Subject: New product: folding camera drone

Hello,

We sell outdoor gear online and want our own folding camera quadcopter, with the camera on a motorised two-axis mount. The buyers are walkers and families who have outgrown toy drones. It is a middle-priced product, and we expect to sell 100,000 a year.

It has to go in a rucksack's side pocket: at most 200 x 120 x 90 mm folded, propellers included. Take-off mass is at most 650 g. We will advertise 26 minutes of hover in still air, from a full battery to an empty one. The camera must look from the horizon straight down, stay level through 30° of roll to either side, and show no shake from the rotors. Use is outdoors in dry weather, 0 to 40 °C, from paved ground.

It opens and closes by hand, and nothing may fold up in flight. The battery is changed without tools and charges overnight from a phone charger with a micro-USB plug. Recordings go on a microSD card (15 x 11 x 1 mm) that the user can reach from outside.

Returns are what hurt us. Parcels get dropped from 1 m, and a camera that hangs loose on arrival is a refund. Customers break propellers, so they must be able to replace what is broken with one small hand tool. Our repair desk must be able to change a broken arm without scrapping the body.

The maker is a plastics moulder with hand assembly lines. Their moulds have room for three side slides at most, and they cannot mould one material onto another.

Could you send us a design with your reasoning?

Kind regards,
Product manager

The designer's answer:

**Flight time sets the rotors and the mass**

The mass budget is 195 g for the battery, 150 g for the body with its boards, 4 x 35 g for the arms, 4 x 15 g for the rotors and 40 g for gimbal and camera: 585 g, or 5.7 N. Four rotors of 196 mm sweep 0.121 m². The ideal hover power is 5.7^1.5 / √(2 x 1.2 x 0.121) ≈ 25 W. I expect blades, motors and controllers to return about 43 % of what they take, so they need about 59 W. Electronics add 5 W, which makes 64 W.

Three lithium polymer cells of 9.25 Wh hold 27.75 Wh, and 27.75 / 64 = 0.43 h, or 26 minutes. Nothing is left over. At the full 650 g the same sum gives about 22 minutes, and with 150 mm rotors about 20. So the rotors nearly fill the room between front and rear, and the mass stays well under its limit.

**Folding large rotors into a small box**

Open, the rotors stand 207 mm apart lengthwise, which leaves 11 mm between front and rear discs. The arms are 111 and 113.5 mm long from hinge to rotor.

If all arms lay at one height, the folded front and rear arms would run into each other, since both lie 28 to 40 mm from the middle. Moving the front pair outward by an arm's width of 11 mm on each side would take the width from 108 to 130 mm. I therefore set the front pods 34 mm higher than the rear ones. The rear rotors fold to just under 40 mm above the ground, and the shoulders above them begin at 40.5.

One-piece propellers also lose. A folded front rotor sits 62 mm behind the middle and a folded rear rotor 63 mm ahead of it, so fixed blades lying along the arms would make the length 62 + 63 + 196 = 321 mm. Each blade swings on its own pivot, 8 mm from the shaft, and lies back along its arm.

Every arm swings 115°. The rear pair must fold first, because the front legs sweep through the space of the open rear arms.

**An arm that stays open**

A plain friction joint slackens with wear and leaves the arm loose against its stop. I use a cartridge with two face cams and a spring, whose ramps press the arm against a moulded stop at each end.

- The spring has 1.1 mm wire, 7 mm outside diameter and four active coils, about 15.6 N/mm. Pressed from 12.5 to 9.7 mm it gives 44 N, and 69 N on the crest.
- The ramp rises 1.9 mm over 36°, or 3.0 mm per radian, so leaving the stop takes 44 x 3.0 = 0.13 N·m without friction. The rotor's peak reaction is 0.05 N·m. With friction I expect about 0.25 N·m, to be tested.
- The arm turns on the fixed cam's 7.8 mm rim below and a 4.4 mm pin above, about 15 mm apart. A thrust of 3.6 N on 113.5 mm puts some 27 N on each.
- Both bearings have 0.1 mm of play, which lets the rotor end move 0.1 / 15 x 111 ≈ 0.7 mm either way. The spring takes out end play only.

The fixed cam is die-cast zinc, the sliding cam acetal and the pin cold-headed steel. The fixed cam is pressed on the pin's foot, so each arm reaches the line with its hinge complete.

**Rotors**

I estimate 0.02 N·m at 5,400 rpm in hover. The bought outrunner is rated at 0.035 N·m. At 1,500 rpm per volt it gives 6.4 mN·m per ampere, so 8 A gives 0.05 N·m. That is 2.5 times hover torque and about 2.5 times hover thrust, or 3.6 N a rotor. Full throttle is for short climbs; the controllers cut back on current.

Each blade is held by a steel shoulder screw with a 2 mm hex socket, which is the customer's one tool. At 9,000 rpm a 2.3 g blade with its centre at 49 mm pulls about 100 N. The screw takes that straight into the motor bell, and the nylon hub is only spacer and seat.

**A camera that neither shakes nor comes loose**

About 28 g hangs on four hollow silicone balls of 0.2 N/mm each: √(800 / 0.028) / 2π = 27 Hz. At the rotors' 90 Hz, about a tenth of the shake passes.

Such soft balls cannot survive a dropped parcel. A 1 m fall stopped in 20 mm of packing averages 50 g and peaks near 100 g, or 27 N on the gimbal, which would stretch the balls by 27 / 0.8 = 34 mm. So a post with an 8 mm washer, on the left side, catches the mount after 1.2 mm. The belly cover's lip lies 1.8 mm under the roll motor, clear of that travel. Since the one post stands off centre, the mount can still tip in a hard drop, until the motor lands on the lip.

Both axes are direct drive, since gears would add backlash.

- **Roll:** 20 g at a 13 mm radius of gyration, accelerated at 100 rad/s², takes 0.34 mN·m. The pitch motor, 4.5 g at 14.5 mm to the left, has little to balance it on the right and adds 0.64. The motor is rated at 2.5.
- **Pitch:** 10 g at 9 mm takes 0.08, and the 5 g camera module, centred 4 mm ahead of the axis, adds 0.2, against 1.0.

The camera's lead twists inside a hollow pivot. Its drag and life are to be tested.

**Battery from above**

A pack that entered from below would take the belly from the video module, which needs its mesh and heat plate there. From above, the pack's cover also serves as the aircraft's back. The cells stand on edge in a tub with room to swell by 11 %.

Two side buttons carry hooks that catch 0.75 mm under the deck. They travel 1.2 mm against 4.4 to 6.4 N. Foam holds the pack up against the hooks, so it does not rattle. A 40 A blade plug on the flight board stands through the well's floor and mates as the pack goes home; the peak is 4 x 8 A plus the electronics.

**Wires through a moving joint**

Each speed controller stands on edge inside its arm and also switches that arm's light. Three conductors then pass the hinge; with the controller in the hull it would be five, three phases and two for the light. A foam block grips them in the root, a loop takes up the fold, and a latching plug ends them on the flight board. The front arms also carry an antenna lead each, from the legs. The compass sits in the nose, away from the battery current.

**What 100,000 a year asks of the shapes**

- Shells, covers and the gimbal's rigid mouldings are PC-ABS, which is tough and holds its shape. The pack's tub and cover are the V0 grade. Hull walls are 1.4 mm, draft is 0.6 to 1° on most faces, and steel that shuts on steel leans about 3°.
- Arms, legs, hubs and blades are PA6 with 30 % glass, for stiffness. The arms are channels open below, so a plain two-part mould makes channel and hinge bore together, and a screwed strip, with the leg or lens under the pod, closes them.
- No mould needs more than three slides. The battery cover takes three, for two latch windows and the USB mouth, and so does the yoke, for its two arms and its rear.
- Pads, foam and silicone balls are separate pieces, since nothing can be moulded onto another material.
- The heat plate, gimbal carrier and satellite shield are stamped.

**Assembly and repair**

Each arm is completed with motor, controller, wires and hinge, then lowered into the lower shell, screwed from below and plugged in. The upper shell with its nose closes over them. The gimbal is built on its carrier at the bench and goes in from below on two screws. The belly cover with the video module follows, then the blades and the pack.

To change an arm, the repair desk takes out four belly, two carrier, eight shell screws and one hinge screw. Four of the shell screws lie above the gimbal, so it must come off first. That is slow, but nothing is destroyed.

**Check against the brief**

- **Folded size 200 x 120 x 90:** met, about 179 x 108 x 76 mm, over the level camera and the folded blades.
- **Mass 650 g:** met on the budget, 585 g.
- **26 minutes:** to be tested. The sum gives just 26 and uses the whole charge; landing with 15 % in hand leaves 22 minutes. If the test falls short, the pack needs larger cells or the aircraft less mass.
- **Camera straight down:** met, 100° down.
- **30° of roll:** met, steered to 35° each way, with stops at 38°.
- **No visible shake:** a tenth passes by calculation; to be tested.
- **Nothing folds in flight:** 0.13 N·m against 0.05 before friction; wind and wear to be tested.
- **Opens by hand, battery without tools:** met. Passing the crest takes about 0.25 x 69 / 44 = 0.4 N·m, or 3.5 N at the pod, and a latch button 6.4 N. But the folding order must be learnt, and marks for it aren't in the model yet.
- **Overnight charge:** 27.75 Wh / (5 V x 1.5 A x 0.85) ≈ 4.4 h by calculation, but not met yet. Only the plug's opening is drawn: a micro-USB socket and a charger that steps 5 V up to 12.6 V must still be added to the battery board.
- **Card from outside:** met, through an 11.6 x 1.6 mm slot in the right flank; the card stands 0.8 mm proud of the floor of the dish round it.
- **Blade with one tool:** met, by the 2 mm hex key. The screws are thread-locked, so spare blades must come with freshly coated ones. **Arm replaceable:** met, at 15 screws.
- **1 m parcel drop:** to be tested. The weak spots are the gimbal's carrier plate, which comes near its yield if the one post takes the whole load, and the latch. A 195 g pack at 100 g, with the foam's 20 N, puts 53 N on each of four hooks and about 52 N/mm² in a 1.3 x 5 mm stem, close to the yield of PC-ABS. The pack should travel in its own pocket of the carton. The gimbal needs a second post on the right, with its lead moved from the hole there, to share the load and limit the tipping.
- **Dry weather, 0 to 40 °C:** to be tested. The body is vented and unsealed, and its belly is only 6.5 mm off the ground, which suits paving and not grass. How hot the 2.5 W video module gets at 40 °C has to be worked out.
- **100,000 a year:** the processes suit it. **Middle price:** not costed.

design.py (build123d, millimetres) builds the pieces and their assembly, and ends with product, the parts list, where each made piece names the folder of its shop programs. Its other words: bodies: what moves as one, the first standing still; joins: how the copies of a body hold; joints: a tree, each at 0 in the pose drawn; after: joints that move first; holds_by: the pair that keeps a setting, or hand, or load; stops: copies that meet at the end of a range; followers: pushed along until they touch; springs: their two ends; cables: drawn only; order: each copy with the way it comes from, and how far; show: about six seconds of the product at work; comes_out: pulls right out; limbs: a latch, tab or flap that bends as part of its piece; yearly: how many are made in a year; spec: the ratings, loads, sizes and flows of such a product; drives: what moves each axis; tools: tool points with their payload; balances: it walks, flies, swims or balances. Part 1 of 4:

FILE: design.py
"""Folding camera quadcopter with a two-axis gimbal. x forward, y left, z up; the origin lies on the floor amid the rotors."""
import functools
import math

from build123d import *


# ---- Moulding
WALL = 1.4
DRAFT = 1.0
SLIGHT = 0.6  # draft of the flanks, ribs and bosses
SHUT = 3  # where mould steel shuts on steel
GAP = 0.3  # seam under the battery's cover, by which the pack is pushed past home to click in
RIB = 1.0
CORNER_R, TIGHT_R, ROOT_R = WALL / 2, 0.5, WALL / 4  # inside corners: between walls, where room is short, and at the roots of ribs and bosses
GATE_ROOM = 0.3  # a seam is this much wider where a gate's mark stands in it

# ---- Axes. A fold is (x, y of its hinge on the left side, heading of the open arm, length to the rotor, swing that folds it)
SWING = 115
FRONT = (49, 31.5, 60.5, 111, SWING)
REAR = (-50, 28.3, 118, 113.5, -SWING)
FRONT_POD_Z, REAR_POD_Z = 53, 19  # rim of the motor pods
GIMBAL_X, GIMBAL_Z = 90.5, 20.5  # where roll and pitch axes cross
ROLL_RANGE, PITCH_RANGE = [-38, 38], [-70, 100]  # roll is steered through 35 each way, and stopped 3 further on
PROP_D = 196
BLADE_PIVOT = 8  # from the motor's shaft

# ---- Hull
HALF_WIDTH, WIDEST_Z = 22, 38  # both shells have this width at this height
BELLY_Z, BELLY_HALF, BILGE_Z = 6.5, 18, 17  # the belly and the top of its chamfer
CHIN_Z = 40.5
SEAM_REAR_Z, SEAM_FRONT_Z, SEAM_RAMP = 24.8, 51.6, (2, 7.5)
# Long profiles of the back: y at the tail, y at the nose, tail x, z at the tail, z at CROWN_X, x and z where the nose starts to round, nose x
BACK = [(0, 0, -76.5, 76.3, 76.1, 79, 73.8, 100), (14.5, 16.7, -76, 74, 73.3, 77, 71.5, 95.8), (23, 23, -72.6, 69.9, 69.2, 69, 68.4, 81)]
CROWN_X, TAIL_R, NOSE_ROUND_Z = 20, 5, 55
WAIST, WAIST_SLOPE = (-54, -59, 18, 35), 30  # the tail narrows between these x to this half width, above a ledge that rises from this z
FLANK, FLANK_X = 20, (4.5, 9.5)  # half width of the lower flanks, and x of their step at the belly and at the chin
MOUTH_X, CHEEK_X, CHEEK_Z = (68.3, 70), 64, 10  # front edge of the flanks, below and above, and its lower chamfer
BAY = [(60, 16.5), (86.5, 16.5), (89, 13.6)]  # gimbal bay under the nose
BAY_Z, BAY_REAR_HALF = 53.6, 14.1  # its roof, which is narrower behind the mouth
SHOULDER = [(10, 14), (21.5, 27), (28, 27), (41.5, 40.4), (64.5, 40.4, 4), (80, 14)]
CHEEK = [(14, 14), (17, 23.6), (26, 23.6), *SHOULDER[3:]]  # the shoulder's lower half
SHOULDER_Z, SHOULDER_FALL, EDGE = 69.6, 16, 2  # its top at the flank, the slope of that, and the chamfer round shoulders and lugs
LUG = [(-71.5, 14), (-62, 37.8), (-49, 39.2), (-46.4, 37.6), (-39.5, 35.6), (-26.5, 14)]
LUG_TOP, LUG_LOW = 34.5, 13.2
LUG_ROOM = (-65.5, -33.3)  # the lower lugs are cored out between these x
POCKET_X, VENT_X = 28, 17.5  # the front arm's pocket opens from here on, and so does the vent behind it
INNER_WALL = 22.1  # shoulders and lugs are walled off from the hull outside this y
NOTCH = (-16, -10, 19.3, 15.5)  # in the belly's chamfer: x, x, y, z
CARD_SLOT, CARD_DISH = (38.8, 50.4, 9.2, 10.8), (38.1, 51.1, 8.2, 11.6)  # for microSD, 15 x 11 x 1: x, x, z, z
CARD_DISH_Y, CARD_HOME_Y = 18.4, 4.2  # floor of the dish; the seated card stands 0.8 out of it
FOOT_AT, FOOT_TOP = (-67, 9), (13, 7)
HATCH = (14, 16.7)  # the belly cover starts at this x and has this half width
MESH_X, MESH_PITCH, MESH_HOLE = (29, 57), 4.6, 3
GRILLE_COUNT, GRILLE_PITCH, GRILLE_W, GRILLE_L = 8, 3.4, 1.9, 4.7
LIP, LIP_BAR = (67.4, 9.6), (1, 1.1)  # front edge of the belly cover, x and z, and its bar, long and high; the roll motor swings clear above it on the isolators
NOSE_DECK_X = 65  # the deck ends here, under the nose cover

# ---- Screws: (thread, length, head across, head high)
SHELL_SCREW, COVER_SCREW, LONG_SCREW, BOARD_SCREW = (2, 6, 3.8, 1.65), (1.7, 5, 3.2, 1.4), (1.7, 6, 3.2, 1.4), (1.4, 4, 2.7, 1.16)
MOTOR_SCREW, HINGE_SCREW, GIMBAL_SCREW = (2, 4, 4, 1.6), (2, 5, 4, 1.6), (1.6, 4, 3.2, 1.3)
BOARD_HOLE = 1.8
CUP_H = 1.6  # a screw head sinks this far into strips and covers
SHELL_SCREWS = [(-63, 26, SEAM_REAR_Z), (3, 17.3, 20), (63, 5, BAY_Z + 2), (93.3, 7, SEAM_FRONT_Z)]  # x, y, z where the bosses meet
DECK_SCREW, HATCH_SCREWS = (61.5, 11), [(17.5, 13.6), (55.6, 13.6)]

# ---- Hinge cartridge, from the top of its journal
# The arm turns on the fixed cam below and on the pin above. The spring holds it up against the pin's head with 44 N, so it has no end play.
CAM_D, SLIDER_D, CAM_BODY, CAM_RISE, CAM_SEATED = 7.8, 7.55, (2, 1.6), 1.9, 0.3  # seated: how far up its ramp the sliding cam stands at each stop
CAM_RAMP = 36  # pulls an arm home over the last 30 degrees, and lets it leave its stop at about 0.25 N m, four times what rotor and wind put on it
CAM_CREST = (SWING / 2 - (1 - CAM_SEATED / CAM_RISE) * CAM_RAMP) / 2
CAM_LUG, CAM_LUGS_AT, CAM_FLAT = (2.4, 1.6, 1.2), (0, 60, 180, 240), 3.5  # lugs: inner radius, wide, deep; the gate's mark stands on the flat
CAM_KEY, KEY_REACH, KEYWAY = (2.4, 3), (5.2, 4.45), (5.8, 4.55)  # two opposite keys, wide and tall; the longer one carries the gate's mark
KEY_R, NECK_R = 0.3, 0.2  # in the corners of the keyways and of the spring's seat; at the root of the neck
PIN_D, PIN_FOOT, PIN_HEAD, PIN_TAP = 4.4, (3.6, 1.9), (9, 1.5), (4, 5.6)
NECK_D, NECK_ROOF, HINGE_FIT = 10.2, (15.5, 16.9), 0.1  # the root's neck inside shoulder or lug, the two faces of its roof, and the play of both bearings
JOURNAL_H, JOURNAL_FLOOR, SHIM_T, RUN = 0.5, 1.8, 0.25, 0.2  # RUN: play of moulded running fits
STOP_U, GUARD_T = 15, 3  # the folded stop, along the arm; the rear arm's open stop, thick along x
SLIDER_Z, PIN_Z, HEAD_Z = CAM_BODY[0] + CAM_SEATED + CAM_RISE, CAM_BODY[0] - PIN_FOOT[1], NECK_ROOF[1] + SHIM_T
HINGE_SPRING = (1.1, 7, 4, 12.5)  # wire, outside, active coils, free length
HINGE_SPRING_L = NECK_ROOF[0] - SLIDER_Z - CAM_BODY[1]

# ---- Battery pack
PACK_PLAN = [(-45.5, 14.5), (-40.2, 22.1), (54.2, 22.1), (56.6, 15.5), (57.5, 0)]
DECK_REAR_Z, DECK_FRONT_Z, DECK_RAMP, LEDGE_Z = 44.2, 64.2, (0.5, 5), 48.2  # the seam turns up to a ledge behind the pack
LATCH_X, LATCH_Z, LATCH_SIZE, LATCH_OUT = -16, 52.3, (15.5, 7.5), 24
# Each latch slides in its window and, by two pins high above the button, in slots of its retainer. Wherever the button is pressed, the pins bottom and the hooks follow
LATCH_PIN_AT, LATCH_PIN_D, LATCH_TRAVEL, LATCH_HALF = (19.4, 64.5), 1.8, 1.2, (7, 12)  # pins: y, z; half width of the latch's neck and of its foot
LATCH_PLATE, LATCH_STEM, LATCH_BARB, LATCH_CATCH = (18.9, 20.35), (18.25, 19.55), 0.9, 0.75  # the barb lies this far under the deck
LATCH_HOOK_X, LATCH_HOOK_W, LATCH_STOP_Z = 9.5, 5, 48  # a hook on each side of the button
RETAINER_Y, RETAINER_Z, RETAINER_RIB_X = (15.95, 17.1), (46, 66.6), 13.2  # seat of the spring and guide of the pins
LATCH_SPRING, LATCH_SPRING_Y = (0.45, 4.2, 4, 8.3), (17, LATCH_OUT - 1.3)  # 4.4 N on the button
LAMP_X, LAMP_D, GUIDE_Z = [-2 + 7.6 * k for k in range(4)], 1.8, (71.8, 73.35, 74.55)
BUTTON_X, BUTTON_SIZE, BUTTON_PEG_X, BUTTON_Z = 31.5, (5.6, 11.5), 46, (72.5, 73.6)
TUB, TUB_Z, TUB_WALL = (-43, 54.6, 15.3), (27.6, 69.8), 1.2  # x, x, half width at its floor, which lets the cells swell by 11 %
TUB_LEAD, TUB_LAP = 1.2, 3  # chamfer round its floor; the cover's ribs lap its sides by this much
WELL_WALL, WELL_PLAY, WELL_LEAD, WELL_Z = 1.1, 0.3, 1, TUB_Z[0] - 1
CELL, CELL_X, CELL_TABS = (85, 8.5, 40), 10.4, (16, 30)
FOAM_T, CELL_PAD = 1.5, (50, 20, 2)  # squeezed by a third between cells and board; pads beside the cells, which give as they swell
PACK_PAD, PACK_PAD_X = (36, 22), -12  # foam under the pack that holds it up against its hooks with about 20 N
CONNECTOR_X, CONNECTOR, BLADE_PITCH, CONNECTOR_SCREW_Y, FLANGE_T = -37.6, (8, 17, 9), 3.6, 11.4, 1.5
THERMISTOR, THERMISTOR_AT = (5, 3, 0.6), (42, -CELL[1])  # on top of a cell

# ---- Boards and modules: x, x, half width, underside z, thickness
FLIGHT_BOARD, FLIGHT_SCREWS = (-71, 9, 15.5, 11.6, 1.0), [(-62.5, 12), (5.8, 11.6)]
PACK_BOARD, PACK_PEGS = (-43.2, 37, 15.6, TUB_Z[1], 1.0), [(BUTTON_X, 11.5)]
PACK_LUGS_X = [-38 + 23 * k for k in range(4)]
COMPASS_BOARD, COMPASS_PEGS = (74, 86, 12.5, BAY_Z + WALL, 1.0), [(80, 9.3)]  # in the nose, far from the battery's current
GIMBAL_BOARD, GIMBAL_SCREWS = (62, 87, 8, 43.7, 1.0), [(71.5, 0), (84, 0)]
VIDEO_BOARD, VIDEO_SCREWS = (21, 52.5, 14.7, 10.9, 1.0), [(24.5, 10.3), (49.5, 0)]
SATELLITE_BOARD, SATELLITE_SCREWS = (67, 87, 15.5, 61, 0.8), [(77, 12.5)]
ESC_BOARD = (27, 79, 5.7, 0.2, 1.0)  # along the arm, standing on edge this far above its strip
LIGHT_BOARD = (11, 5.5, 0.8)
# Wire pads and sockets, from the middle of each board
ARM_SOCKETS = {True: (-18.6, 9.6), False: (-28.8, 4.4)}  # left front and left rear; the pins are plus, signal, minus
ARM_SOCKET, ARM_PLUG_H, ARM_PITCH = (8.44, 3.48, 8.9), 7, 2.5  # Molex Nano-Fit; the plug stands this far out of it
FLIGHT_SOCKETS = {"video": (36.6, 4.1), "gimbal": (36.6, -4.1), "satellite": (30.5, -2.4), "compass": (30.5, 6.3), "antenna": (30.5, -10)}
SOCKET_H = 2.9  # JST SH
ESC_INLET, ESC_PHASES, ESC_LIGHT = [(-23.6, y) for y in (-2.6, 0, 2.6)], [(4.9 + 9.6 * k, 0) for k in range(3)], [(24.3, y) for y in (-3.6, 3.6)]
LIGHT_PADS = [(-4, -1.3), (4, -1.3)]
GIMBAL_SOCKETS = {"supply": (0.65, -5.6), "flex": (-9.9, 0)}
PACK_PADS = {"cells plus": (-32.4, 8.1), "plus": (-32.4, 2.7), "minus": (-32.4, -2.7), "cells minus": (-32.4, -8.1), "tap 1": (-32.4, -13), "tap 2": (-32.4, 13),
             "thermistor": (38, -7.6), "thermistor return": (38, -5.6)}
HEAT_PLATE_Z, HEAT_PLATE_T, SHIELD_T = 8.6, 0.76, 0.3
HEAT_PLATE, HEAT_WING, HEAT_BEND_R = (32, 14.4), 13.4, 0.8  # long, and half width of its flat; a wing stands this high on each side
USB_MOUTH = (8.2, 3.2)  # for a micro-USB B receptacle, 7.5 x 2.5

# ---- Arms, each along +x from its hinge. Heights: underside of the channel, outer and inner top edge, top of the root; then the start of the ridge, along the arm
ARM_W, POD_D, POD_BLEND = 11, 24, 9
FRONT_ARM = (43.5, 59, 62.5, 59, 20)
REAR_ARM = (10.4, 25.3, 28.5, 24.5, 17.9)
TONGUE_Z = 13.7  # underside of the rear arm between the lugs
RIDGE_END, RIDGE_RAMP = 20, 6.5  # the ridge ends this far before the rotor, and runs down over this length
STRIP_T = 1.3
LEG_TOP, LEG_TIP = (4.3, 2.6, 8.6, 12.6), (3.8, 2.6, 6.6, 9.8)  # along and across the arm from the rotor, then size along and across
PAD_T, PAD_SIZE, POD_PAD_D = 0.8, (5.6, 8.6), 18.6
STRIP_SCREWS, ESC_RIBS = (24, 82), (33, 73)  # along the arm
POD_SCREWS = (7.4, 120)  # radius and angle from the arm's heading
POD_JOINT = 15  # the strip ends this far before the rotor
LENS_ANGLE, LENS_TOP, LENS_PROUD, REAR_LENS_H = 43, 50.3, 0.8, 2
BEZEL_W, BEZEL_PROUD = 1.3, 0.6  # rim round the front lens
LENS_EAR, LIGHT_RIB, REAR_LIGHT_Z = (4.5, 6), (4.8, 7.4, 1.3), 13.6
WIRE_WAY = (7.2, 11.6, 7.8)  # notch in the arm's outer wall: along the arm, and its height
CLAMP, CLAMP_U = (4, 8, 3), 15.2  # foam that presses the wires to the outer wall: long, high, thick
ANTENNA = (2.4, 30)

# ---- Motors, above the pod's rim
BELL_D, BELL_Z, BAND_Z, BELL_TOP, BELL_TOP_D = 23.6, 0.6, (8.8, 12.6), 15.6, 19
STATOR_D, STATOR_Z, BASE_H, TUBE_D, SHAFT_D, MOTOR_PCD = 18, (4.2, 10.2), 2.8, 8, 3, 12
WINDOWS = 10

# ---- Propellers, above the pod's rim
HUB_SIZE, HUB_T, EYE_D, EYE_T, BLADE_PIN_D, BLADE_HEAD = (25, 12), 1.3, 9.4, 2.2, 4, (6.4, 1.2)
BLADE_THREAD, BLADE_SOCKET, BLADE_PLAY, PROP_HEADING = 3.4, (2, 1.6), 0.1, 15  # socket: for a 2 mm hex key
BLADE_Z = BELL_TOP + HUB_T + BLADE_PLAY + EYE_T / 2
# Blade sections: radius, chord, middle of the chord ahead of the pivot, pitch angle, thickness, rise
BLADE = [(11, 6.4, 0, 0, 1.9, 0), (15, 7.4, 0, 3, 1.9, 0), (21, 11, -0.3, 13, 1.9, -0.2), (30, 17.5, -0.8, 20, 1.8, -0.8), (42, 20.5, -1, 19, 1.7, -0.9), (56, 19.5, -0.8, 16, 1.55, -0.6),
         (70, 17, -0.6, 13, 1.4, -0.2), (83, 13.5, -0.7, 11, 1.25, 0.2), (92, 10, -1.4, 10, 1.15, 0.5), (PROP_D / 2, 4.5, -3, 9, 1.05, 0.5)]
BLADE_WALL, BLADE_NOSE, BLADE_TAIL, BLADE_EDGE = 0.85, 0.9, 1.5, 0.3  # the thinnest wall that fills, between a round nose and a tail that tapers to the trailing edge
BLADE_SWING = 125
BLADES_PARKED = {True: (-100, -84, 100), False: (-120, -68, 116)}  # front and rear: hub against its left arm, and each blade against the hub

# ---- Gimbal, about the crossing of its axes
YOKE_BACK, YOKE_HALF, YOKE_R = -18.8, 17, 9.2
YOKE_ARM, YOKE_HIGH, YOKE_BAR, CAP_Y, CAP_BOSS_D, CAP_WALL = (11.6, 14.2), 7.8, 2.2, 19, 9, 1.2
CAP_SCREW, LEAD_SLOT_X, RING_D, RING_Y = (-16.5, 4.5), -11.5, 17, 11.2
LEAD_WAY, PILOT_H, STATOR_FLAT = (7, 2.2), 0.8, 5.8  # the leads' plugs pass endwise; the motor cap sits on a pilot and keys the stator by a flat
CAMERA_FRONT, CAMERA_BACK, CAMERA_HALF, FACE_HALF = 11.5, -10.5, (10, 10), (9.7, 9)
LENS_Y, LENS_D, WINDOW = 4, 7.4, (2.8, 11.2, 9, 0.8)  # window: middle y, width, height, thickness
CAMERA_WALL, CAMERA_SCREW_Y, SENSOR_X = 1.2, -3.8, (0.5, 1.5)
ROLL_MOTOR, PITCH_MOTOR, ROLL_SCREW_Y = (16, 8.2), (13, CAP_Y - CAP_WALL - RING_Y), 4.5  # across and long
PITCH_LUG = 13.1  # the camera's front corners meet this lug of the yoke before its lead winds up
BEARING, BEARING_FLANGE, TRUNNION_BORE, TRUNNION_SLIT = (5, 8, 2), (9.2, 0.6), 3, 1  # MF85; the camera's lead is laid in through the slit
BEARING_Y, LEAD_GROOVE = YOKE_ARM[0] + BEARING[2], 3  # the bearing is sunk in the yoke's arm, and the camera's lead comes over its face in a groove this wide
TRUNNION_FLANGE, TRUNNION_EDGE = 0.7, 0.3  # thick, and the chamfers where the lead passes over it
MOUNT_X, MOUNT_Z, MOUNT_T = GIMBAL_X + YOKE_BACK - ROLL_MOTOR[1], (41.3, 42.7), 1.8
FLEX_WINDOW = (32.6, *LEAD_WAY)  # in the mount: z, wide, high
ROLL_FIN = (4.5, 74.5)  # y and front x of the two fins that stop the yoke
ISOLATORS, ISOLATOR_NECK, ISOLATOR_D, ISOLATOR_BORE, BALL = [(71.8, 11.9), (84.6, 11.9)], 3.2, 4.8, 2.1, (7.2, 3, 0.65)  # ball: across, high, wall
CARRIER, CARRIER_SCREWS = (63.7, 88, 15.4, 48, 0.91), [(66.2, 11.2)]  # x, x, half width, underside z, thickness
CATCH_AT, CATCH_D, CATCH_PLAY, CATCH_WASHER = (78.2, 11), 4, (0.9, 1.2), (2.7, 8, 0.8)  # holds the gimbal if its isolators tear out; play: sideways, down; DIN 9021
CARRIER_TOP = sum(CARRIER[3:])


def lean(height, draft=DRAFT):
    return abs(height) * math.tan(math.radians(draft))


def polar(r, angle, about=(0, 0)):
    return (about[0] + r * math.cos(math.radians(angle)), about[1] + r * math.sin(math.radians(angle)))


def outline(corners, inset=0, plane=Plane.XY, fall=0):
    """A closed wire through corners (x, y) or (x, y, radius), moved inward by inset; it falls by an angle toward +y."""
    points = [Vector(*c[:2]) for c in corners]
    hand = math.copysign(1, sum(a.cross(b).Z for a, b in zip(points, points[1:] + points[:1])))
    runs = []
    for k, corner in enumerate(corners):
        a, b = (points[k] - points[k - 1]).normalized(), (points[(k + 1) % len(points)] - points[k]).normalized()
        turn = math.atan2(a.cross(b).Z, a.dot(b))
        point = points[k] + Vector(0, 0, hand).cross(a + b) * (inset / (1 + a.dot(b)))
        if len(corner) > 2:
            r = max(corner[2] - inset * hand * math.copysign(1, turn), 0.25)
            reach, bulge = r * abs(math.tan(turn / 2)), r / math.cos(turn / 2) - r
            runs.append([point - a * reach, point + (b - a).normalized() * bulge, point + b * reach])
        else:
            runs.append([point])
    runs = [[plane.from_local_coords((p.X, p.Y, -p.Y * lean(1, fall))) for p in run] for run in runs]
    edges = []
    for run, after in zip(runs, runs[1:] + runs[:1]):
        edges += [Edge.make_three_point_arc(*run)] if len(run) > 1 else []
        edges += [Edge.make_line(run[-1], after[0])] if (run[-1] - after[0]).length > 1e-5 else []
    return Wire(edges)


def faceted(wires):
    """A ruled loft through wires of as many edges, with plane faces wherever two lines lie in one plane."""
    faces = [Face(wires[0]), Face(wires[-1])]
    for first, second in zip(wires, wires[1:]):
        for a, b in zip(first.edges(), second.edges()):
            corners = [a @ 0, a @ 1, b @ 1, b @ 0]
            flat = a.geom_type == b.geom_type == GeomType.LINE and abs((a % 0).cross(corners[3] - corners[0]).normalized().dot(corners[2] - corners[0])) < 1e-7
            faces.append(Face(Wire.make_polygon(corners)) if flat else Face.make_surface_from_curves(a, b))
    return Solid(Shell(faces))


def prism(corners, start, end, draft=0, inset=0, plane=Plane.XY):
    """The outline drawn out from start to end; its walls lean in by the draft on the way."""
    first = outline(corners, inset, plane.offset(start))
    if not draft:
        return Solid.extrude(Face(first), plane.z_dir * (end - start))
    return faceted([first, outline(corners, inset + lean(end - start, draft), plane.offset(end))])


def tiers(corners, *levels):
    """The outline at several levels (z, inset) or (z, inset, fall), joined by flat faces."""
    return faceted([outline(corners, level[1], Plane.XY.offset(level[0]), *level[2:]) for level in levels])


SIDE = Plane((0, 0, 0), x_dir=(1, 0, 0), z_dir=(0, -1, 0))  # outlines in (x, z), drawn toward -y


def across(corners, y0=-60, y1=60, inset=0, draft=0):
    """An outline in (x, z) drawn out from y0 to y1."""
    return prism(corners, -y0, -y1, draft, inset, SIDE)


def along(corners, x0, x1, inset=0, draft=0):
    """An outline in (y, z) drawn out from x0 to x1."""
    return prism(corners, x0, x1, draft, inset, Plane.YZ)


def rect(x0, x1, y0, y1, r=None):
    return [(x, y, r) if r else (x, y) for x, y in ((x0, y0), (x1, y0), (x1, y1), (x0, y1))]


def centred(x, y, length, width, r=None):
    return rect(x - length / 2, x + length / 2, y - width / 2, y + width / 2, r)


def block(x0, x1, y0, y1, z0, z1, draft=0):
    return prism(rect(x0, x1, y0, y1), z0, z1, draft)


def post(at, d, start, end, draft=0, plane=Plane.XY):
    """A round boss or hole, d across at start, that narrows by the draft toward end."""
    base = Plane(plane.from_local_coords((at[0], at[1], start)), x_dir=plane.x_dir, z_dir=plane.z_dir * math.copysign(1, end - start))
    if not draft:
        return Solid.make_cylinder(d / 2, abs(end - start), base)
    return Solid.make_cone(d / 2, d / 2 - lean(end - start, draft), abs(end - start), base)


def post_y(at, d, y0, y1, draft=0):
    return post(at, d, -y0, -y1, draft, SIDE)


def post_x(at, d, x0, x1, draft=0):
    return post(at, d, x0, x1, draft, Plane.YZ)


def turned(profile):
    """A profile in (r, z) revolved about z."""
    return Solid.revolve(Face(outline(profile, plane=SIDE)), 360, Axis.Z)


def whole(half):
    """An outline and its mirror image in y."""
    return [*half, *[(c[0], -c[1], *c[2:]) for c in reversed(half) if c[1]]]


def both(*shapes):
    """Features of the left side, and their twins on the right."""
    return [twin for shape in shapes for twin in (shape, shape.mirror(Plane.XZ))]


def pairs(*spots):
    return [(x, side * y) for x, y in spots for side in ((1, -1) if y else (1,))]


def cut(*shapes):
    add(list(shapes), mode=Mode.SUBTRACT)


def boss(at, d, root, end):
    """A drafted boss that is d across at its free end."""
    return post(at, d + 2 * lean(end - root, SLIGHT), root, end, SLIGHT)


def peg(at, d, root, end):
    """A pin with a lead-in at its free end."""
    neck = end - math.copysign(0.35, end - root)
    return post(at, d, root, neck) + post(at, d, neck, end, 30)


def pilot(at, screw, mouth, way, grip):
    """The cored hole of a thread-forming screw that enters by grip."""
    return post(at, 0.8 * screw[0], mouth - 0.1 * way, mouth + way * (grip + 0.5), SLIGHT)


def sunk(at, screw, face, seat, through):
    """Counterbore from the face up to the head's seat, and the clearance hole on to through."""
    return [boss(at, screw[2] + 0.4, face - math.copysign(0.5, seat - face), seat), post(at, screw[0] + 0.25, seat - math.copysign(0.1, seat - face), through + math.copysign(0.1, seat - face))]


def rib(a, b, root, end, thick=RIB):
    """A drafted rib from a to b that is thick at its free end."""
    side = Vector(a[1] - b[1], b[0] - a[0]).normalized() * (thick / 2)
    return prism([(p[0] + k * side.X, p[1] + k * side.Y) for p, k in ((a, 1), (b, 1), (b, -1), (a, -1))], end, root, -SLIGHT)


def creases(shape, hollow=True):
    """The edges at which two faces meet in a sharp inside corner; if not hollow, in a sharp ridge."""
    met, found = {}, ShapeList()
    for face in shape.faces():
        for edge in face.edges():
            if edge in met and edge.length > 0.01:
                a, b = (side.normal_at(edge @ 0.5) for side in (face, met[edge]))
                if a.get_angle(b) > 40 and (a.cross(b).dot(edge % 0.5) < 0) == hollow:
                    found.append(edge)
            met[edge] = face
    return found


def within(edges, x=(-200, 200), y=(0, 200), z=(-200, 200)):
    """The edges of both sides whose middles lie between these bounds."""
    middles = [(edge, edge @ 0.5) for edge in edges]
    return ShapeList(edge for edge, p in middles if all(low <= at <= high for at, (low, high) in zip((p.X, abs(p.Y), p.Z), (x, y, z))))


def round_roots(part, spots, reach, z, radius=ROOT_R):
    """Rounds the corners that stand within reach of these spots of the left side, and of their twins."""
    corners = creases(part)
    fillet([edge for x, y, *_ in spots for edge in within(corners, (x - reach, x + reach), (y - reach, y + reach), z)], radius)


def rounded(room, radius, *regions):
    """A hollow with its ridges rounded in these regions, so that the wall round it has no sharp inside corner."""
    ridges = creases(room, hollow=False)
    return room.solid().fillet(radius, list(dict.fromkeys(edge for region in regions for edge in within(ridges, **region))))


# ---- Outer bodies. Each takes an inset: 0 is the skin, WALL the room inside it.
def back_profile(row, inset, side):
    y_tail, y_nose, tail, z_tail, z_crown, x_brow, z_brow, nose = row
    t, low, tail_lean, nose_lean = 0.95 * inset, SEAM_REAR_Z - 2, 1.5, 2.0
    spot = lambda x, z: Vector(x, side * (y_tail + (y_nose - y_tail) * (x - tail) / (nose - tail) - 0.55 * inset * bool(y_tail)), z)
    tail_x = lambda z: tail + t + (z - SEAM_REAR_Z) * lean(1, tail_lean)
    nose_x = lambda z: nose - t - (z - SEAM_FRONT_Z) * lean(1, nose_lean)
    knee, r = z_tail - TAIL_R, TAIL_R - t
    a, b, c = spot(tail_x(low), low), spot(tail_x(knee), knee), spot(tail_x(knee) + r, z_tail - t)
    d, e = spot(CROWN_X, z_crown - t), spot(x_brow, z_brow - t)
    f, g = spot(nose_x(NOSE_ROUND_Z), NOSE_ROUND_Z), spot(nose_x(low), low)
    bend = lambda p, corner, q: Edge.make_bezier(p, corner, q, weights=[1, 0.72, 1])
    brow = spot(nose_x(z_brow - 1), z_brow - t - 0.04 * (nose - x_brow))
    return Wire([Edge.make_line(a, b), bend(b, spot(tail_x(z_tail), z_tail - t), c), Edge.make_line(c, d), Edge.make_line(d, e), bend(e, brow, f), Edge.make_line(f, g), Edge.make_line(g, a)])


@functools.cache
def back(inset=0):
    """The faceted back from tail to nose."""
    profiles = [back_profile(row, inset, -1) for row in BACK[:0:-1]] + [back_profile(row, inset, 1) for row in BACK]
    flanks = prism(centred(0, 0, 300, 2 * (HALF_WIDTH + lean(WIDEST_Z, SLIGHT))), 0, 90, SLIGHT, inset)
    return faceted(profiles) & flanks


def under_seam(lift=0):
    return across([(-130, SEAM_REAR_Z), (SEAM_RAMP[0], SEAM_REAR_Z, 4), (SEAM_RAMP[1], SEAM_FRONT_Z, 4), (150, SEAM_FRONT_Z), (150, -40), (-130, -40)], -90, 90, -lift)


@functools.cache
def shoulder(inset=0):
    """The left shoulder above the seam."""
    top, edge, side = SHOULDER_Z + lean(HALF_WIDTH, SHOULDER_FALL) - inset, EDGE - 0.6 * inset, inset + lean(SHOULDER_Z - SEAM_FRONT_Z)
    return tiers(SHOULDER, (SEAM_FRONT_Z - 1, inset), (top - edge, side, SHOULDER_FALL), (top, side + 0.8 * edge, SHOULDER_FALL))


def boss_out(corners, inset, start, end, edge):
    """A lug or cheek from the seam to its chamfered end."""
    way, side, edge = math.copysign(1, end - start), inset + lean(end - start), edge - 0.6 * inset
    if edge < 0.3:
        return prism(corners, start, end - way * inset, DRAFT, inset)
    return tiers(corners, (start, inset), (end - way * (inset + edge), side), (end - way * inset, side + 0.8 * edge))


def over_deck(inset=0):
    corner = PACK_PLAN[1][0]
    return across([(-70, LEDGE_Z), (corner - 0.4, LEDGE_Z), (corner + 0.4, DECK_REAR_Z, 3.5), (DECK_RAMP[0], DECK_REAR_Z, 3), (DECK_RAMP[1], DECK_FRONT_Z, 3), (120, DECK_FRONT_Z), (120, 95), (-70, 95)], inset=inset)


def saddle(grow=0):
    """What the battery's cover and the nose cover take out of the back."""
    plan = whole([*[(x - GATE_ROOM, y) for x, y in PACK_PLAN[:2]], (110, PACK_PLAN[1][1])])
    return prism(plan, DECK_REAR_Z - 3, 85, -SLIGHT, -grow) & over_deck(-grow)


def tub_plan():
    return rect(TUB[0], TUB[1], -TUB[2], TUB[2], 2)


def well(grow=0):
    """With a ramp in the ledge behind it, which leads the pack in."""
    ramp = [outline(rect(x, TUB[0] + 4, -half, half), -grow, Plane.XY.offset(z - grow / 2)) for x, half, z in ((TUB[0] - 0.3, TUB[2] - 2.2, LEDGE_Z - 3), (PACK_PLAN[0][0] - GATE_ROOM, TUB[2] - 1.2, LEDGE_Z + 0.3))]
    pit = prism(tub_plan(), WELL_Z - grow, DECK_FRONT_Z + 1, -SLIGHT, -grow - WELL_PLAY)
    return rounded(pit, CORNER_R + grow, dict(z=(0, WELL_Z + 1))) + faceted(ramp)


def waist(grow=0):
    x0, x1, half, z = WAIST
    ledge = along([(HALF_WIDTH + 6, z - lean(6, WAIST_SLOPE)), (half - 4, z + lean(HALF_WIDTH - half + 4, WAIST_SLOPE)), (half - 4, 90), (HALF_WIDTH + 6, 90)], -95, 0, -grow)
    return prism([(x0 + 5, HALF_WIDTH + 4), (x1, half + 0.3), (-90, half + 0.3), (-90, HALF_WIDTH + 4)], z - grow, 85, -DRAFT, -grow) & ledge


@functools.cache
def upper_body(inset=0):
    return (back(inset) - both(waist(inset))) + both(shoulder(inset), boss_out(LUG, inset, SEAM_REAR_Z - 1, LUG_TOP, EDGE))


def bay(grow=0):
    return rounded(prism(whole(BAY), BAY_Z + grow, CHIN_Z - 1, -DRAFT, -grow), CORNER_R + grow, dict(x=(MOUTH_X[1], 100), z=(CHIN_Z, 60)))


def bay_walls(grow):
    """The bay has side walls only ahead of the mouth."""
    return bay(grow) & block(MOUTH_X[1] + 0.1, 110, -30, 30, CHIN_Z, 60, SHUT)


def bay_roof():
    """Plan of the roof's rear part."""
    return rect(BAY[0][0], MOUTH_X[1] + 4, -BAY_REAR_HALF, BAY_REAR_HALF)


@functools.cache
def lower_hull(inset=0):
    """With its cheeks; inside, the floor runs out square to the wall between the lugs."""
    top, side = SEAM_FRONT_Z + 2, HALF_WIDTH + lean(SEAM_FRONT_Z + 2 - WIDEST_Z, SLIGHT)
    rise = lean(top - SEAM_REAR_Z, SLIGHT)
    plan = [(BACK[0][2] - rise, 0, *[100] * bool(inset)), (BACK[1][2] - rise, BACK[1][0]), (BACK[2][2] - rise - 0.3, side), (BACK[2][7] + 2, side), (BACK[1][7], BACK[1][1]), (BACK[0][7], 0)]
    hull = prism(whole(plan), top, BELLY_Z + inset, SLIGHT, inset)
    bilge = along([(BELLY_HALF - 2, BELLY_Z - 5.2), (HALF_WIDTH + 2, BILGE_Z + 5.8), (40, BILGE_Z), (40, 0)], -90, 110, -inset)
    steps = [[(x - 1 - inset, HALF_WIDTH + 1), (x + 4 - inset, y - inset), (110, y - inset), (110, HALF_WIDTH + 1)] for x, y in zip(FLANK_X, (FLANK - 0.4, FLANK))]
    flank = faceted([outline(step, plane=Plane.XY.offset(z)) for step, z in zip(steps, (BELLY_Z - 1, CHIN_Z + inset))])
    flank &= across([(FLANK_X[0] - 0.5, BELLY_Z - 2), (FLANK_X[1] + 0.3, CHIN_Z, 4), (120, CHIN_Z), (120, BELLY_Z - 2)], inset=-inset)
    bilges = (bilge - block(*LUG_ROOM, 0, 50, 0, 30, -SLIGHT)).solids() if inset else [bilge]
    return (hull - both(*bilges, flank) - mouth(inset)) + both(boss_out(CHEEK, inset, top, CHIN_Z, EDGE / 2))


def belly_notch(grow=0):
    return prism(rect(*NOTCH[:3], 30), NOTCH[3] + grow, 0, -DRAFT, -grow)


def lower_lug(inset=0):
    return boss_out(LUG, inset, LUG_LOW + bool(inset), BELLY_Z, EDGE / 2)


@functools.cache
def lower_body(inset=0):
    return (lower_hull(inset) - both(belly_notch(inset))) + both(lower_lug(inset))


def mouth(grow=0):
    """The open front of the lower hull, where the gimbal stands out."""
    return across([(CHEEK_X - 4, BELLY_Z - 3.3), (MOUTH_X[0], CHEEK_Z, 3), (MOUTH_X[1], CHIN_Z), (120, CHIN_Z), (120, 0)], inset=-grow)


def lug_wall():
    """The hull's side between the left rear lugs, with the wall behind the arm that is its open stop, and the tube of a shell screw"""
    (x, y, _), low, height, inner = SHELL_SCREWS[0], BELLY_Z + WALL - 0.2, SEAM_REAR_Z - LUG_LOW, HALF_WIDTH - 2
    lug = lambda draft: tiers(LUG, (low, 0.4), (LUG_LOW, 0), (SEAM_REAR_Z, lean(height) * draft))
    side = prism(rect(-80, -20, inner, HALF_WIDTH + 0.35), low, SEAM_REAR_Z, SLIGHT) & lug(-SHUT - 0.5)
    guard = prism([(LUG[0][0], inner + 1), (LUG[1][0] - 1, LUG[1][1]), *guard_plan()[2:]], low, SEAM_REAR_Z, SLIGHT, -0.15)
    tube = boss((x, y), 6.4, low, SEAM_REAR_Z) + rib((x, y), (x, inner + 0.4), low, SEAM_REAR_Z, 5.4)
    wall = (side + ((guard + tube) & lug(SLIGHT))).solid()
    return wall.fillet(CORNER_R, within(creases(wall), x=(x, 0), y=(HALF_WIDTH, 50), z=(LUG_LOW, 20)))


def guard_plan():
    return [(LUG[0][0] + 3.4, HALF_WIDTH - 0.5), LUG[1], (LUG[1][0] + GUARD_T, LUG[1][1]), (LUG[0][0] + 3.4 + GUARD_T, HALF_WIDTH - 0.5)]


def throat():
    """The way between the flanks, behind the gimbal."""
    side = [(FLANK - WALL - 0.4, BELLY_Z - 1), (FLANK - WALL, CHIN_Z + WALL)]
    between = along([*side, *[(-y, z) for y, z in side[::-1]]], 0, 100)
    return between & block(MOUTH_X[0] - 6, MOUTH_X[1] - 0.25, -30, 30, CHEEK_Z + 2, SEAM_FRONT_Z, -SLIGHT)


def pack_body(inset=0):
    return back(inset) & prism(whole(PACK_PLAN), DECK_REAR_Z - 3, 85, SLIGHT, inset + 0.05)


def nose_body(inset=0):
    plan = whole([(PACK_PLAN[4][0], 0), PACK_PLAN[3], PACK_PLAN[2], (PACK_PLAN[2][0], 30), (110, 30)])
    return back(inset) & prism(plan, SEAM_FRONT_Z - 3, 85, SLIGHT, inset - 0.1)


def arm_sizes(front):
    """Fold, heights, pod's rim, and the side (+1 or -1) of a left arm that faces the body when folded."""
    return (FRONT, FRONT_ARM, FRONT_POD_Z, 1) if front else (REAR, REAR_ARM, REAR_POD_Z, -1)


def arm_plan(length, z, inset, root=None):
    """Round root, straight beam and a blend into the pod."""
    w, r, blend = ARM_W / 2 - inset, POD_D / 2 - inset, POD_BLEND + inset
    hub, centre = Vector(length, 0, z), Vector(length - math.sqrt((r + blend) ** 2 - (w + blend) ** 2), w + blend, z)
    a, b, c = Vector(root or 0, w, z), Vector(centre.X, w, z), hub + (centre - hub).normalized() * r
    m = centre + ((b + c) / 2 - centre).normalized() * blend
    flip = lambda p: Vector(p.X, -p.Y, p.Z)
    end = Edge.make_line(flip(a), a) if root else Edge.make_three_point_arc(flip(a), (-w, 0, z), a)
    return Wire([Edge.make_line(a, b), Edge.make_three_point_arc(b, m, c), Edge.make_three_point_arc(c, hub + Vector(r, 0), flip(c)), Edge.make_three_point_arc(flip(c), flip(m), flip(b)), Edge.make_line(flip(b), flip(a)), end])


def under_tongue():
    low, *_, ridge = REAR_ARM
    return across([(-30, TONGUE_Z), (ridge - 0.5, TONGUE_Z), (ridge + 1, low - 2), (-30, low - 2)])


@functools.cache
def arm_body(front, inset=0):
    (*_, length, _), (low, outer, inner, root, ridge), pod, side = arm_sizes(front)
    start = low - bool(inset)
    beam = Solid.make_loft([arm_plan(length, z, inset + (z - low) * lean(1, SLIGHT)) for z in (start, inner + 1)], ruled=True)
    slope = (inner - outer) / ARM_W
    crest = along([(-side * 15, (inner + outer) / 2 - 15 * slope), (side * 15, (inner + outer) / 2 + 15 * slope), (side * 15, 90), (-side * 15, 90)], ridge - 0.5, length, -inset)
    foot = length - RIDGE_END + RIDGE_RAMP
    over_pod = across([(length - RIDGE_END - 0.3 * RIDGE_RAMP, inner + 0.3 * (inner - pod)), (foot, pod, 3), (length + 20, pod), (length + 20, 90)], inset=-inset)
    over_root = across([(-10, root), (ridge, root), (ridge + (6 if front else 0.6), root + 6), (-10, root + 6)], inset=-inset)
    beam -= [crest - block(0, length, -20, 20, 0, root - inset) if front else crest, over_pod, over_root]
    return beam if front else beam - under_tongue()


def leg_section(size, z, inset=0):
    u, v, long, wide = size
    a, b, c = long / 2, wide / 2, 0.26 * long
    corners = [(a, b - c), (a - c, b), (c - a, b), (-a, b - c), (-a, c - b), (c - a, -b), (a - c, -b), (a, c - b)]
    return outline([(u + x, y - v, 1.8) for x, y in corners], inset, Plane.XY.offset(z))


def fold_place(fold, side):
    return Location((fold[0], side * fold[1], 0), (0, 0, side * fold[2]))


def on_arm(fold, u, v, swung=0):
    """A point of a left arm, u along it and v across, in plan."""
    return polar(v, fold[2] + swung + 90, polar(u, fold[2] + swung, fold))


def journal_z(front):
    return (FRONT_ARM[0] if front else TONGUE_Z) + JOURNAL_H


def arm_pocket(front, floor, seam):
    """The room that a left arm sweeps. Its edge is the stop of the open arm."""
    fold, *_, side = arm_sizes(front)
    x, y, v = (POCKET_X, INNER_WALL + WALL + 0.3, -side * (ARM_W / 2 + 0.02)) if front else (-25, INNER_WALL + 0.5, -side * (ARM_W / 2 + 0.02))
    return prism([on_arm(fold, 0, v), on_arm(fold, 35, v), (x, 65), (x, y), (fold[0], y)], floor, seam, -SHUT) & block(-90, 90, y, 90, 0, 90)


# ---- Body
def pin_socket(front, roof, ties=()):
    """Socket for the head of a left hinge pin, with a lead-in, tied to the walls"""
    fold, end, bore = arm_sizes(front)[0], journal_z(front) + HEAD_Z + 0.05, PIN_HEAD[0] + 1.5 * HINGE_FIT
    webs = [rib(polar(bore / 2 + 0.6, a, fold), polar(8.6 if a == 270 else 24, a, fold), roof, end + 0.5) for a in ties]
    return boss(fold, bore + 2.4, roof, end) + webs - [post(fold, bore, end - 0.1, roof + 1, SLIGHT), post(fold, bore + 0.8, end - 0.1, end + 0.4, 45)]


def upper_rooms():
    """The hollows of the back, of the shoulders and of the lugs, with a wall between them."""
    divider = rib((15, INNER_WALL + WALL / 2 + 0.2), (80, INNER_WALL + WALL / 2 + 0.2), SHOULDER_Z + 2, SEAM_FRONT_Z - 2, WALL - 0.2)
    rooms = ((back(WALL) - both(waist(WALL))) + both(shoulder(WALL)) - saddle(WALL) - well(WELL_WALL) - both(divider)).solids().sort_by(Axis.Y)
    hull = rounded(rooms[1], CORNER_R, dict(x=(-90, SHOULDER[0][0]), z=(SEAM_REAR_Z, 90)), dict(x=(0, NOSE_DECK_X + 8.9), z=(SEAM_FRONT_Z, 90)))
    in_shoulder, in_lug, screw = dict(x=(SHOULDER[3][0] + 1, 90), z=(SEAM_FRONT_Z, 90)), dict(z=(SEAM_REAR_Z, 90)), SHELL_SCREWS[0][:2]
    front = rounded(rounded(rooms[2], CORNER_R, in_shoulder) - pin_socket(True, SHOULDER_Z, (270, 0)), ROOT_R, in_shoulder)
    lug = prism(LUG, SEAM_REAR_Z - 1, LUG_TOP - WALL, DRAFT, WALL) - prism(rect(-80, -20, 0, HALF_WIDTH), SEAM_REAR_Z - 2, WAIST[3], -SLIGHT)
    tied_boss = boss(screw, 4, LUG_TOP, SEAM_REAR_Z - 2) + rib(screw, polar(4, 160, screw), LUG_TOP, SEAM_REAR_Z - 2, 3.4)  # of the rear shell screw
    rear = rounded(rounded(lug, WALL, in_lug) - [pin_socket(False, LUG_TOP), tied_boss], ROOT_R, in_lug)
    return [hull, *both(front, rear)]


def make_upper_shell():
    with BuildPart() as shell:
        add(upper_body())
        cut(under_seam())
        fillet(within(creases(shell.part), x=(-90, 0)), TIGHT_R)
        add(well(WELL_WALL) - over_deck())
        cut(saddle())
        fillet([edge for z in (LEDGE_Z, DECK_FRONT_Z) for edge in within(creases(shell.part), z=(z - 0.1, z + 0.1))], TIGHT_R)
        cut(well(), *upper_rooms())
        cut(block(NOSE_DECK_X, 110, -INNER_WALL - 0.3, INNER_WALL + 0.3, SEAM_FRONT_Z - 2, DECK_FRONT_Z + 1, SLIGHT))
        cut(*both(arm_pocket(True, FRONT_ARM[3] + 0.3, SEAM_FRONT_Z - 1)))
        # bosses of the shell screws
        for x, y, z in SHELL_SCREWS[1:3]:
            add(both(boss((x, y), 4, DECK_FRONT_Z - 1, z) - saddle(WALL / 2) - well(WELL_WALL / 2)))
        round_roots(shell.part, SHELL_SCREWS[1:3], 3, (0, DECK_FRONT_Z))
        cut(*both(*[pilot((x, y), SHELL_SCREW, z, 1, SHELL_SCREW[1] - WALL) for x, y, z in SHELL_SCREWS[:3]]))
        cut(*[post(at, SHELL_SCREW[0] + 0.25, DECK_FRONT_Z - 2, DECK_FRONT_Z + 1) for at in pairs(DECK_SCREW)])
        # the well's flared mouth, the window that drops over the plug, and slots for the hooks
        mouth_play = WELL_PLAY + lean(DECK_FRONT_Z - WELL_Z, SLIGHT)
        cut(tiers(tub_plan(), (DECK_FRONT_Z - WELL_LEAD - 0.2, 0.2 - mouth_play), (DECK_FRONT_Z + 0.1, -mouth_play - WELL_LEAD - 0.1)))
        cut(tiers(centred(CONNECTOR_X, 0, *CONNECTOR[:2], 0.6), (WELL_Z - WELL_WALL - 0.1, -0.9), (WELL_Z - WELL_WALL / 2, -0.3), (WELL_Z + 0.1, -0.3)))
        inner, outer = TUB[2] + WELL_PLAY + WELL_WALL + 0.22, LATCH_STEM[1] + LATCH_BARB - LATCH_CATCH
        for x0, x1 in [(LATCH_X + dx - LATCH_HOOK_W / 2 - 0.7, LATCH_X + dx + LATCH_HOOK_W / 2 + 0.7) for dx in (-LATCH_HOOK_X, LATCH_HOOK_X)]:
            seat = block(x0, x1, inner, HALF_WIDTH, DECK_REAR_Z - 3, DECK_REAR_Z - WALL) & back(WALL)  # the hook lies flat under the deck
            cut(*both(block(x0, x1, inner, outer, DECK_REAR_Z - 3, DECK_REAR_Z + 1) + seat))
    return shell.part


def lower_rooms():
    """The hollows of hull, cheeks, nose and lugs, between the walls and webs that part them"""
    floor, top, (x, y, _), below = BELLY_Z + WALL, SEAM_FRONT_Z + 3, SHELL_SCREWS[3], (0, SEAM_FRONT_Z)
    divider = rib((15, INNER_WALL + 0.65), (80, INNER_WALL + 0.65), CHIN_Z, top, WALL)
    nose_tube = [boss((x, y), 6.4, CHIN_Z, top), rib((x - 3.3, y), (x, y), CHIN_Z, top, 5.4), rib((x, y), (x + 7, y + 1.5), CHIN_Z, top, 5.4)]
    rooms = lower_hull(WALL) - bay_walls(WALL) - both(divider, rib(BAY[1], polar(5, 65, BAY[1]), CHIN_Z, top, 3), *nose_tube)
    *small, hull = rooms.solids().sort_by(SortBy.VOLUME)
    hull = rounded(hull, CORNER_R, dict(x=(-90, BAY[0][0]), z=below), dict(x=(MOUTH_X[1] + 2, 100), z=below)) - both(belly_notch(WALL))
    # the seat of the rear hinge, flat toward the hull, and the webs that tie it to the hull and to the lug's rim
    seat = boss(REAR, ARM_W - 0.2, BELLY_Z, LUG_LOW + 2) & block(-80, 0, REAR[1] - CAM_D / 2 - 0.4, 50, BELLY_Z, LUG_LOW + 2, SLIGHT)
    webs = [rib(polar(3, a, REAR), polar(reach, a, REAR), BELLY_Z, LUG_LOW + 2) for a, reach in ((0, 16), (100, 11), (150, 13), (270, 7))]
    lug = (lower_lug(WALL) & block(LUG_ROOM[0], LUG_ROOM[1] - 1.5, HALF_WIDTH, 50, 0, 30, -SLIGHT)) - [lug_wall(), seat, *webs]
    return [hull, *[rounded(room, CORNER_R, dict(z=below)) for room in small], *both(*[rounded(room, TIGHT_R, dict(z=(0, LUG_LOW))) for room in lug.solids()])]


def hatch(top):
    """The opening for the belly cover; above the floor it leans as the steel that shuts on it."""
    floor, play = BELLY_Z + WALL, 0.07
    return tiers(rect(HATCH[0], 100, -HATCH[1], HATCH[1], 3), (BELLY_Z - 1, -play - lean(WALL + 1)), (floor - 0.2, -play), (top, lean(top - floor + 0.2, SHUT) - play))

def wire_ways():
    """Notches at the seam through which the arms' wires enter the hull"""
    return both(prism(rect(FRONT[0] + 0.5, FRONT[0] + 8.5, 21, 25), SEAM_FRONT_Z - 7, SEAM_FRONT_Z + 1, -DRAFT), prism(rect(REAR[0] - 9.3, REAR[0] - 2, 19, 23), SEAM_REAR_Z - 9.5, SEAM_REAR_Z + 1, -DRAFT))


def vent():
    """Opening below the seam, behind the left front arm."""
    return prism(rect(VENT_X, POCKET_X + 2, HALF_WIDTH - 2, HALF_WIDTH + 9), FRONT_ARM[0] - 0.3, SEAM_FRONT_Z + 1, -SHUT)


def card_way():
    """The card's slot and the dish round it."""
    return [across(rect(*CARD_SLOT), -HALF_WIDTH, 1.6 - CARD_DISH_Y), across(rect(*CARD_DISH, 0.6), -CARD_DISH_Y, -HALF_WIDTH, draft=-SHUT)]


def make_lower_shell():
    floor = BELLY_Z + WALL
    with BuildPart() as shell:
        add(lower_body() & under_seam())
        fillet(within(creases(shell.part), x=(-20, 100), y=(1, 50)), CORNER_R)
        add(both(lug_wall() - arm_pocket(False, LUG_LOW, SEAM_REAR_Z + 2)))
        cut(*lower_rooms(), hatch(CHEEK_Z + 2))
        add([bay_walls(WALL), prism(bay_roof(), BAY_Z, BAY_Z + WALL)])
        cut(bay())
        cut(*wire_ways(), *both(vent()))
        cut(throat())
        cut(*both(arm_pocket(True, FRONT_ARM[0] - 0.3, SEAM_FRONT_Z + 1)))
        add(prism(rect(CARD_DISH[0] - 1, CARD_DISH[1] + 1, -CARD_DISH_Y, 1.2 - CARD_DISH_Y), CARD_DISH[3] + 1.2, floor - 0.3, -SLIGHT))  # backs the card's dish
        cut(*card_way())
        # seats of the four hinge cartridges, and the stops of the folded arms
        for front, base, seat in ((True, CHIN_Z + WALL, FRONT_ARM[0] - 0.3), (False, floor, LUG_LOW)):
            fold, *_, side = arm_sizes(front)
            top, (r0, wide, deep) = journal_z(front), CAM_LUG
            stop = rib(on_arm(fold, STOP_U, side * (ARM_W / 2 + 0.1), fold[4]), on_arm(fold, STOP_U, side * (9.8 if front else 8.3), fold[4]), base - 0.3, top + 4.5, WALL)
            add(both(boss(fold, CAM_D - RUN, base - 0.3, top), stop, *[boss(fold, ARM_W - 0.2, base - 0.3, seat)] * front))
            round_roots(shell.part, [fold if front else on_arm(fold, STOP_U, side * ARM_W / 2, fold[4])], ARM_W / 2 if front else 2.5, (0, base + 0.1 if front else top + 5))
            for hand in (1, -1):
                place = Location((fold[0], hand * fold[1], 0), (0, 0, hand * (fold[2] + fold[4] / 2)))
                cut(*[place * Rot(0, 0, a) * block(r0 - 0.1, CAM_D / 2 + 0.15, -wide / 2 - 0.06, wide / 2 + 0.06, top - deep - 0.1, top + 1) for a in CAM_LUGS_AT])
            cut(*both(*sunk(fold, HINGE_SCREW, base - WALL, top - JOURNAL_FLOOR, top)))
        # lip on the wall behind each rear arm, which the upper lug backs
        lip = prism(guard_plan(), SEAM_REAR_Z - 0.1, SEAM_REAR_Z + 1.5, SHUT, 0.04) & prism([(*corner, 2 * WALL) for corner in LUG], SEAM_REAR_Z - 0.1, SEAM_REAR_Z + 1.5, SHUT, WALL + 0.12) & block(-80, 0, SHELL_SCREWS[0][1] + 2.6, 50, 0, 40)
        add(both(lip - arm_pocket(False, LUG_LOW, SEAM_REAR_Z + 2)))
        # the free tubes of the shell screws, and the bores of all
        for (x, y, z), base in zip(SHELL_SCREWS[1:], (BELLY_Z, BAY_Z)):
            add(both(boss((x, y), 6.4, base, z) & (lower_body(WALL / 2) + block(0, MOUTH_X[0], 0, FLANK, LUG_LOW, z))))
        round_roots(shell.part, SHELL_SCREWS[1:3], 3.6, (0, 60))
        for (x, y, z), base in zip(SHELL_SCREWS, (BELLY_Z, BELLY_Z, BAY_Z, CHIN_Z)):
            cut(*both(*sunk((x, y), SHELL_SCREW, base, z - WALL, z)))
        # ears for the belly cover, and bosses for the flight board, the battery's plug, the gimbal's carrier and the compass
        for x, y in HATCH_SCREWS:
            add(both(prism([(x - 2, y - 2, 1.9), (x + 2, y - 2, 1.9), (x + 2, BELLY_HALF + 0.4), (x - 2, BELLY_HALF + 0.4)], floor + CUP_H, floor + CUP_H + 4.2, DRAFT), block(x - 2, x + 2, HATCH[1] + 0.1, BELLY_HALF + 0.2, floor - 0.3, floor + CUP_H)))
            cut(*both(pilot((x, y), COVER_SCREW, floor + CUP_H, 1, 4.2)))
        for spots, screw, grip in ((FLIGHT_SCREWS, BOARD_SCREW, 3.2), ([(CONNECTOR_X, CONNECTOR_SCREW_Y)], LONG_SCREW, 3.5)):
            add([boss(at, 4, floor - 0.3, FLIGHT_BOARD[3]) for at in pairs(*spots)])
            round_roots(shell.part, spots, 2.2, (0, FLIGHT_BOARD[3]))
            cut(*[pilot(at, screw, FLIGHT_BOARD[3], -1, grip) for at in pairs(*spots)])
        add([boss(at, 4, BAY_Z + 0.3, CARRIER_TOP) for at in pairs(*CARRIER_SCREWS)])
        round_roots(shell.part, CARRIER_SCREWS, 2.2, (CARRIER_TOP, BAY_Z + 0.1))
        cut(*[pilot(at, COVER_SCREW, CARRIER_TOP, 1, COVER_SCREW[1] - CARRIER[4] + 0.1) for at in pairs(*CARRIER_SCREWS)])
        add([peg(at, BOARD_HOLE - 0.1, COMPASS_BOARD[3] - 0.3, COMPASS_BOARD[3] + 1.8) for at in pairs(*COMPASS_PEGS)])
        # the two tail feet, cored from inside
        top, tip = centred(*FOOT_AT, *FOOT_TOP, 2), centred(FOOT_AT[0] - 1, FOOT_AT[1], PAD_SIZE[1] + 0.6, PAD_SIZE[0] + 0.4, 2)
        foot = lambda inset, z0, z1: faceted([outline(top, inset, Plane.XY.offset(z0)), outline(tip, inset, Plane.XY.offset(z1))])
        add(both(foot(0, BELLY_Z + 0.3, PAD_T)))
        round_roots(shell.part, [FOOT_AT], FOOT_TOP[0] / 2, (BELLY_Z - 0.1, BELLY_Z + 0.1), CORNER_R)
        cut(*both(rounded(foot(WALL + 0.2, floor + 0.1, PAD_T + WALL), ROOT_R, dict(z=(0, BELLY_Z))) - [boss(at, 5.5, floor - 9, floor + 1) for at in FLIGHT_SCREWS[:1]]))
    return shell.part


def over_nose_deck():
    return block(20, NOSE_DECK_X + 0.4, -50, 50, DECK_FRONT_Z, 40, -SHUT)


def make_nose_cover():
    with BuildPart() as cover:
        add(nose_body())
        cut(nose_body(WALL))
        # bosses for the screws from the chin and the deck, and for the satellite module
        bosses = [(SHELL_SCREWS[3][:2], SHELL_SCREW, SEAM_FRONT_Z, 4.6), (DECK_SCREW, SHELL_SCREW, DECK_FRONT_Z, 4.6), (SATELLITE_SCREWS[0], BOARD_SCREW, sum(SATELLITE_BOARD[3:]), 3.2)]
        for at, _, z, _ in bosses:
            tie = [rib(at, (at[0] + way * 8, at[1]), 78, z + 0.5, 2) for way, wall in ((1, SHELL_SCREWS[3][0]), (-1, DECK_SCREW[0])) if at[0] == wall]
            add(both((boss(at, 4, 78, z) + tie) & nose_body(WALL / 2)))
        fillet(creases(cover.part), TIGHT_R)
        cut(under_seam(), over_nose_deck())
        cut(*both(*[pilot(at, screw, z, 1, grip) for at, screw, z, grip in bosses]))
    return cover.part


def make_belly_cover():
    floor, bar_x, bar_z = BELLY_Z + WALL, LIP[0] - LIP_BAR[0], LIP[1] + LIP_BAR[1]
    with BuildPart() as cover:
        add(prism(rect(HATCH[0] + GATE_ROOM, 100, -HATCH[1], HATCH[1], 3), BELLY_Z, CHEEK_Z + 1.8, 2 * DRAFT, 0.05))
        ramp = [(0, BELLY_Z), (CHEEK_X - 3, BELLY_Z), LIP, (LIP[0] - 0.1, bar_z), (bar_x, bar_z), (CHEEK_X - 3.7, floor), (0, floor)]
        add(across(ramp), mode=Mode.INTERSECT)
        with BuildSketch(Plane.XY.offset(BELLY_Z)):
            rows = range(round(2 * (MESH_X[1] - MESH_X[0]) / MESH_PITCH) + 1)
            spots = [(MESH_X[0] + i * MESH_PITCH / 2, (j + i % 2 / 2) * MESH_PITCH) for i in rows for j in range(-3, 3)]
            with Locations([s for s in spots if abs(s[1]) < 2.7 * MESH_PITCH and all(math.dist(s, at) > 4.8 for at in pairs(*VIDEO_SCREWS, *HATCH_SCREWS))]):
                RegularPolygon(MESH_HOLE / 2, 4)
        extrude(amount=WALL, mode=Mode.SUBTRACT)
        cut(*[prism(centred(bar_x - GRILLE_L / 2, (k - (GRILLE_COUNT - 1) / 2) * GRILLE_PITCH, GRILLE_L, GRILLE_W), BELLY_Z, CHEEK_Z + 3) for k in range(GRILLE_COUNT)])
        for at in pairs(*HATCH_SCREWS):
            add(boss(at, 5.6, floor - 0.3, floor + CUP_H))
            cut(*sunk(at, COVER_SCREW, BELLY_Z, BELLY_Z + CUP_H, floor + CUP_H))
        # posts for the heat plate and the video module
        for at in pairs(*VIDEO_SCREWS):
            add([boss(at, 5, floor - 0.3, HEAT_PLATE_Z), boss(at, 3.8, floor, VIDEO_BOARD[3])])
            cut(pilot(at, BOARD_SCREW, VIDEO_BOARD[3], -1, 3))
    return cover.part


def heat_plate_notch():
    """The corner that the card's socket takes, from the plate's middle: x, y."""
    return CARD_SLOT[0] - 1 - middle(VIDEO_BOARD), 0.5 - CARD_HOME_Y


def make_heat_plate():
    (length, half), r, t, (x, y) = HEAT_PLATE, HEAT_BEND_R, HEAT_PLATE_T, heat_plate_notch()
    wall = half + r + t
    with BuildPart() as plate:
        add(along([(-wall, HEAT_WING), (-wall, 0, r + t), (wall, 0, r + t), (wall, HEAT_WING), (wall - t, HEAT_WING), (wall - t, t, r), (t - wall, t, r), (t - wall, HEAT_WING)], -length / 2, length / 2))
        cut(block(x, length, -2 * wall, y, -1, 2 * HEAT_WING))
        with BuildSketch():
            with Locations(board_holes(VIDEO_BOARD, VIDEO_SCREWS)):
                Circle(2)
        extrude(amount=t, mode=Mode.SUBTRACT)
    return plate.part
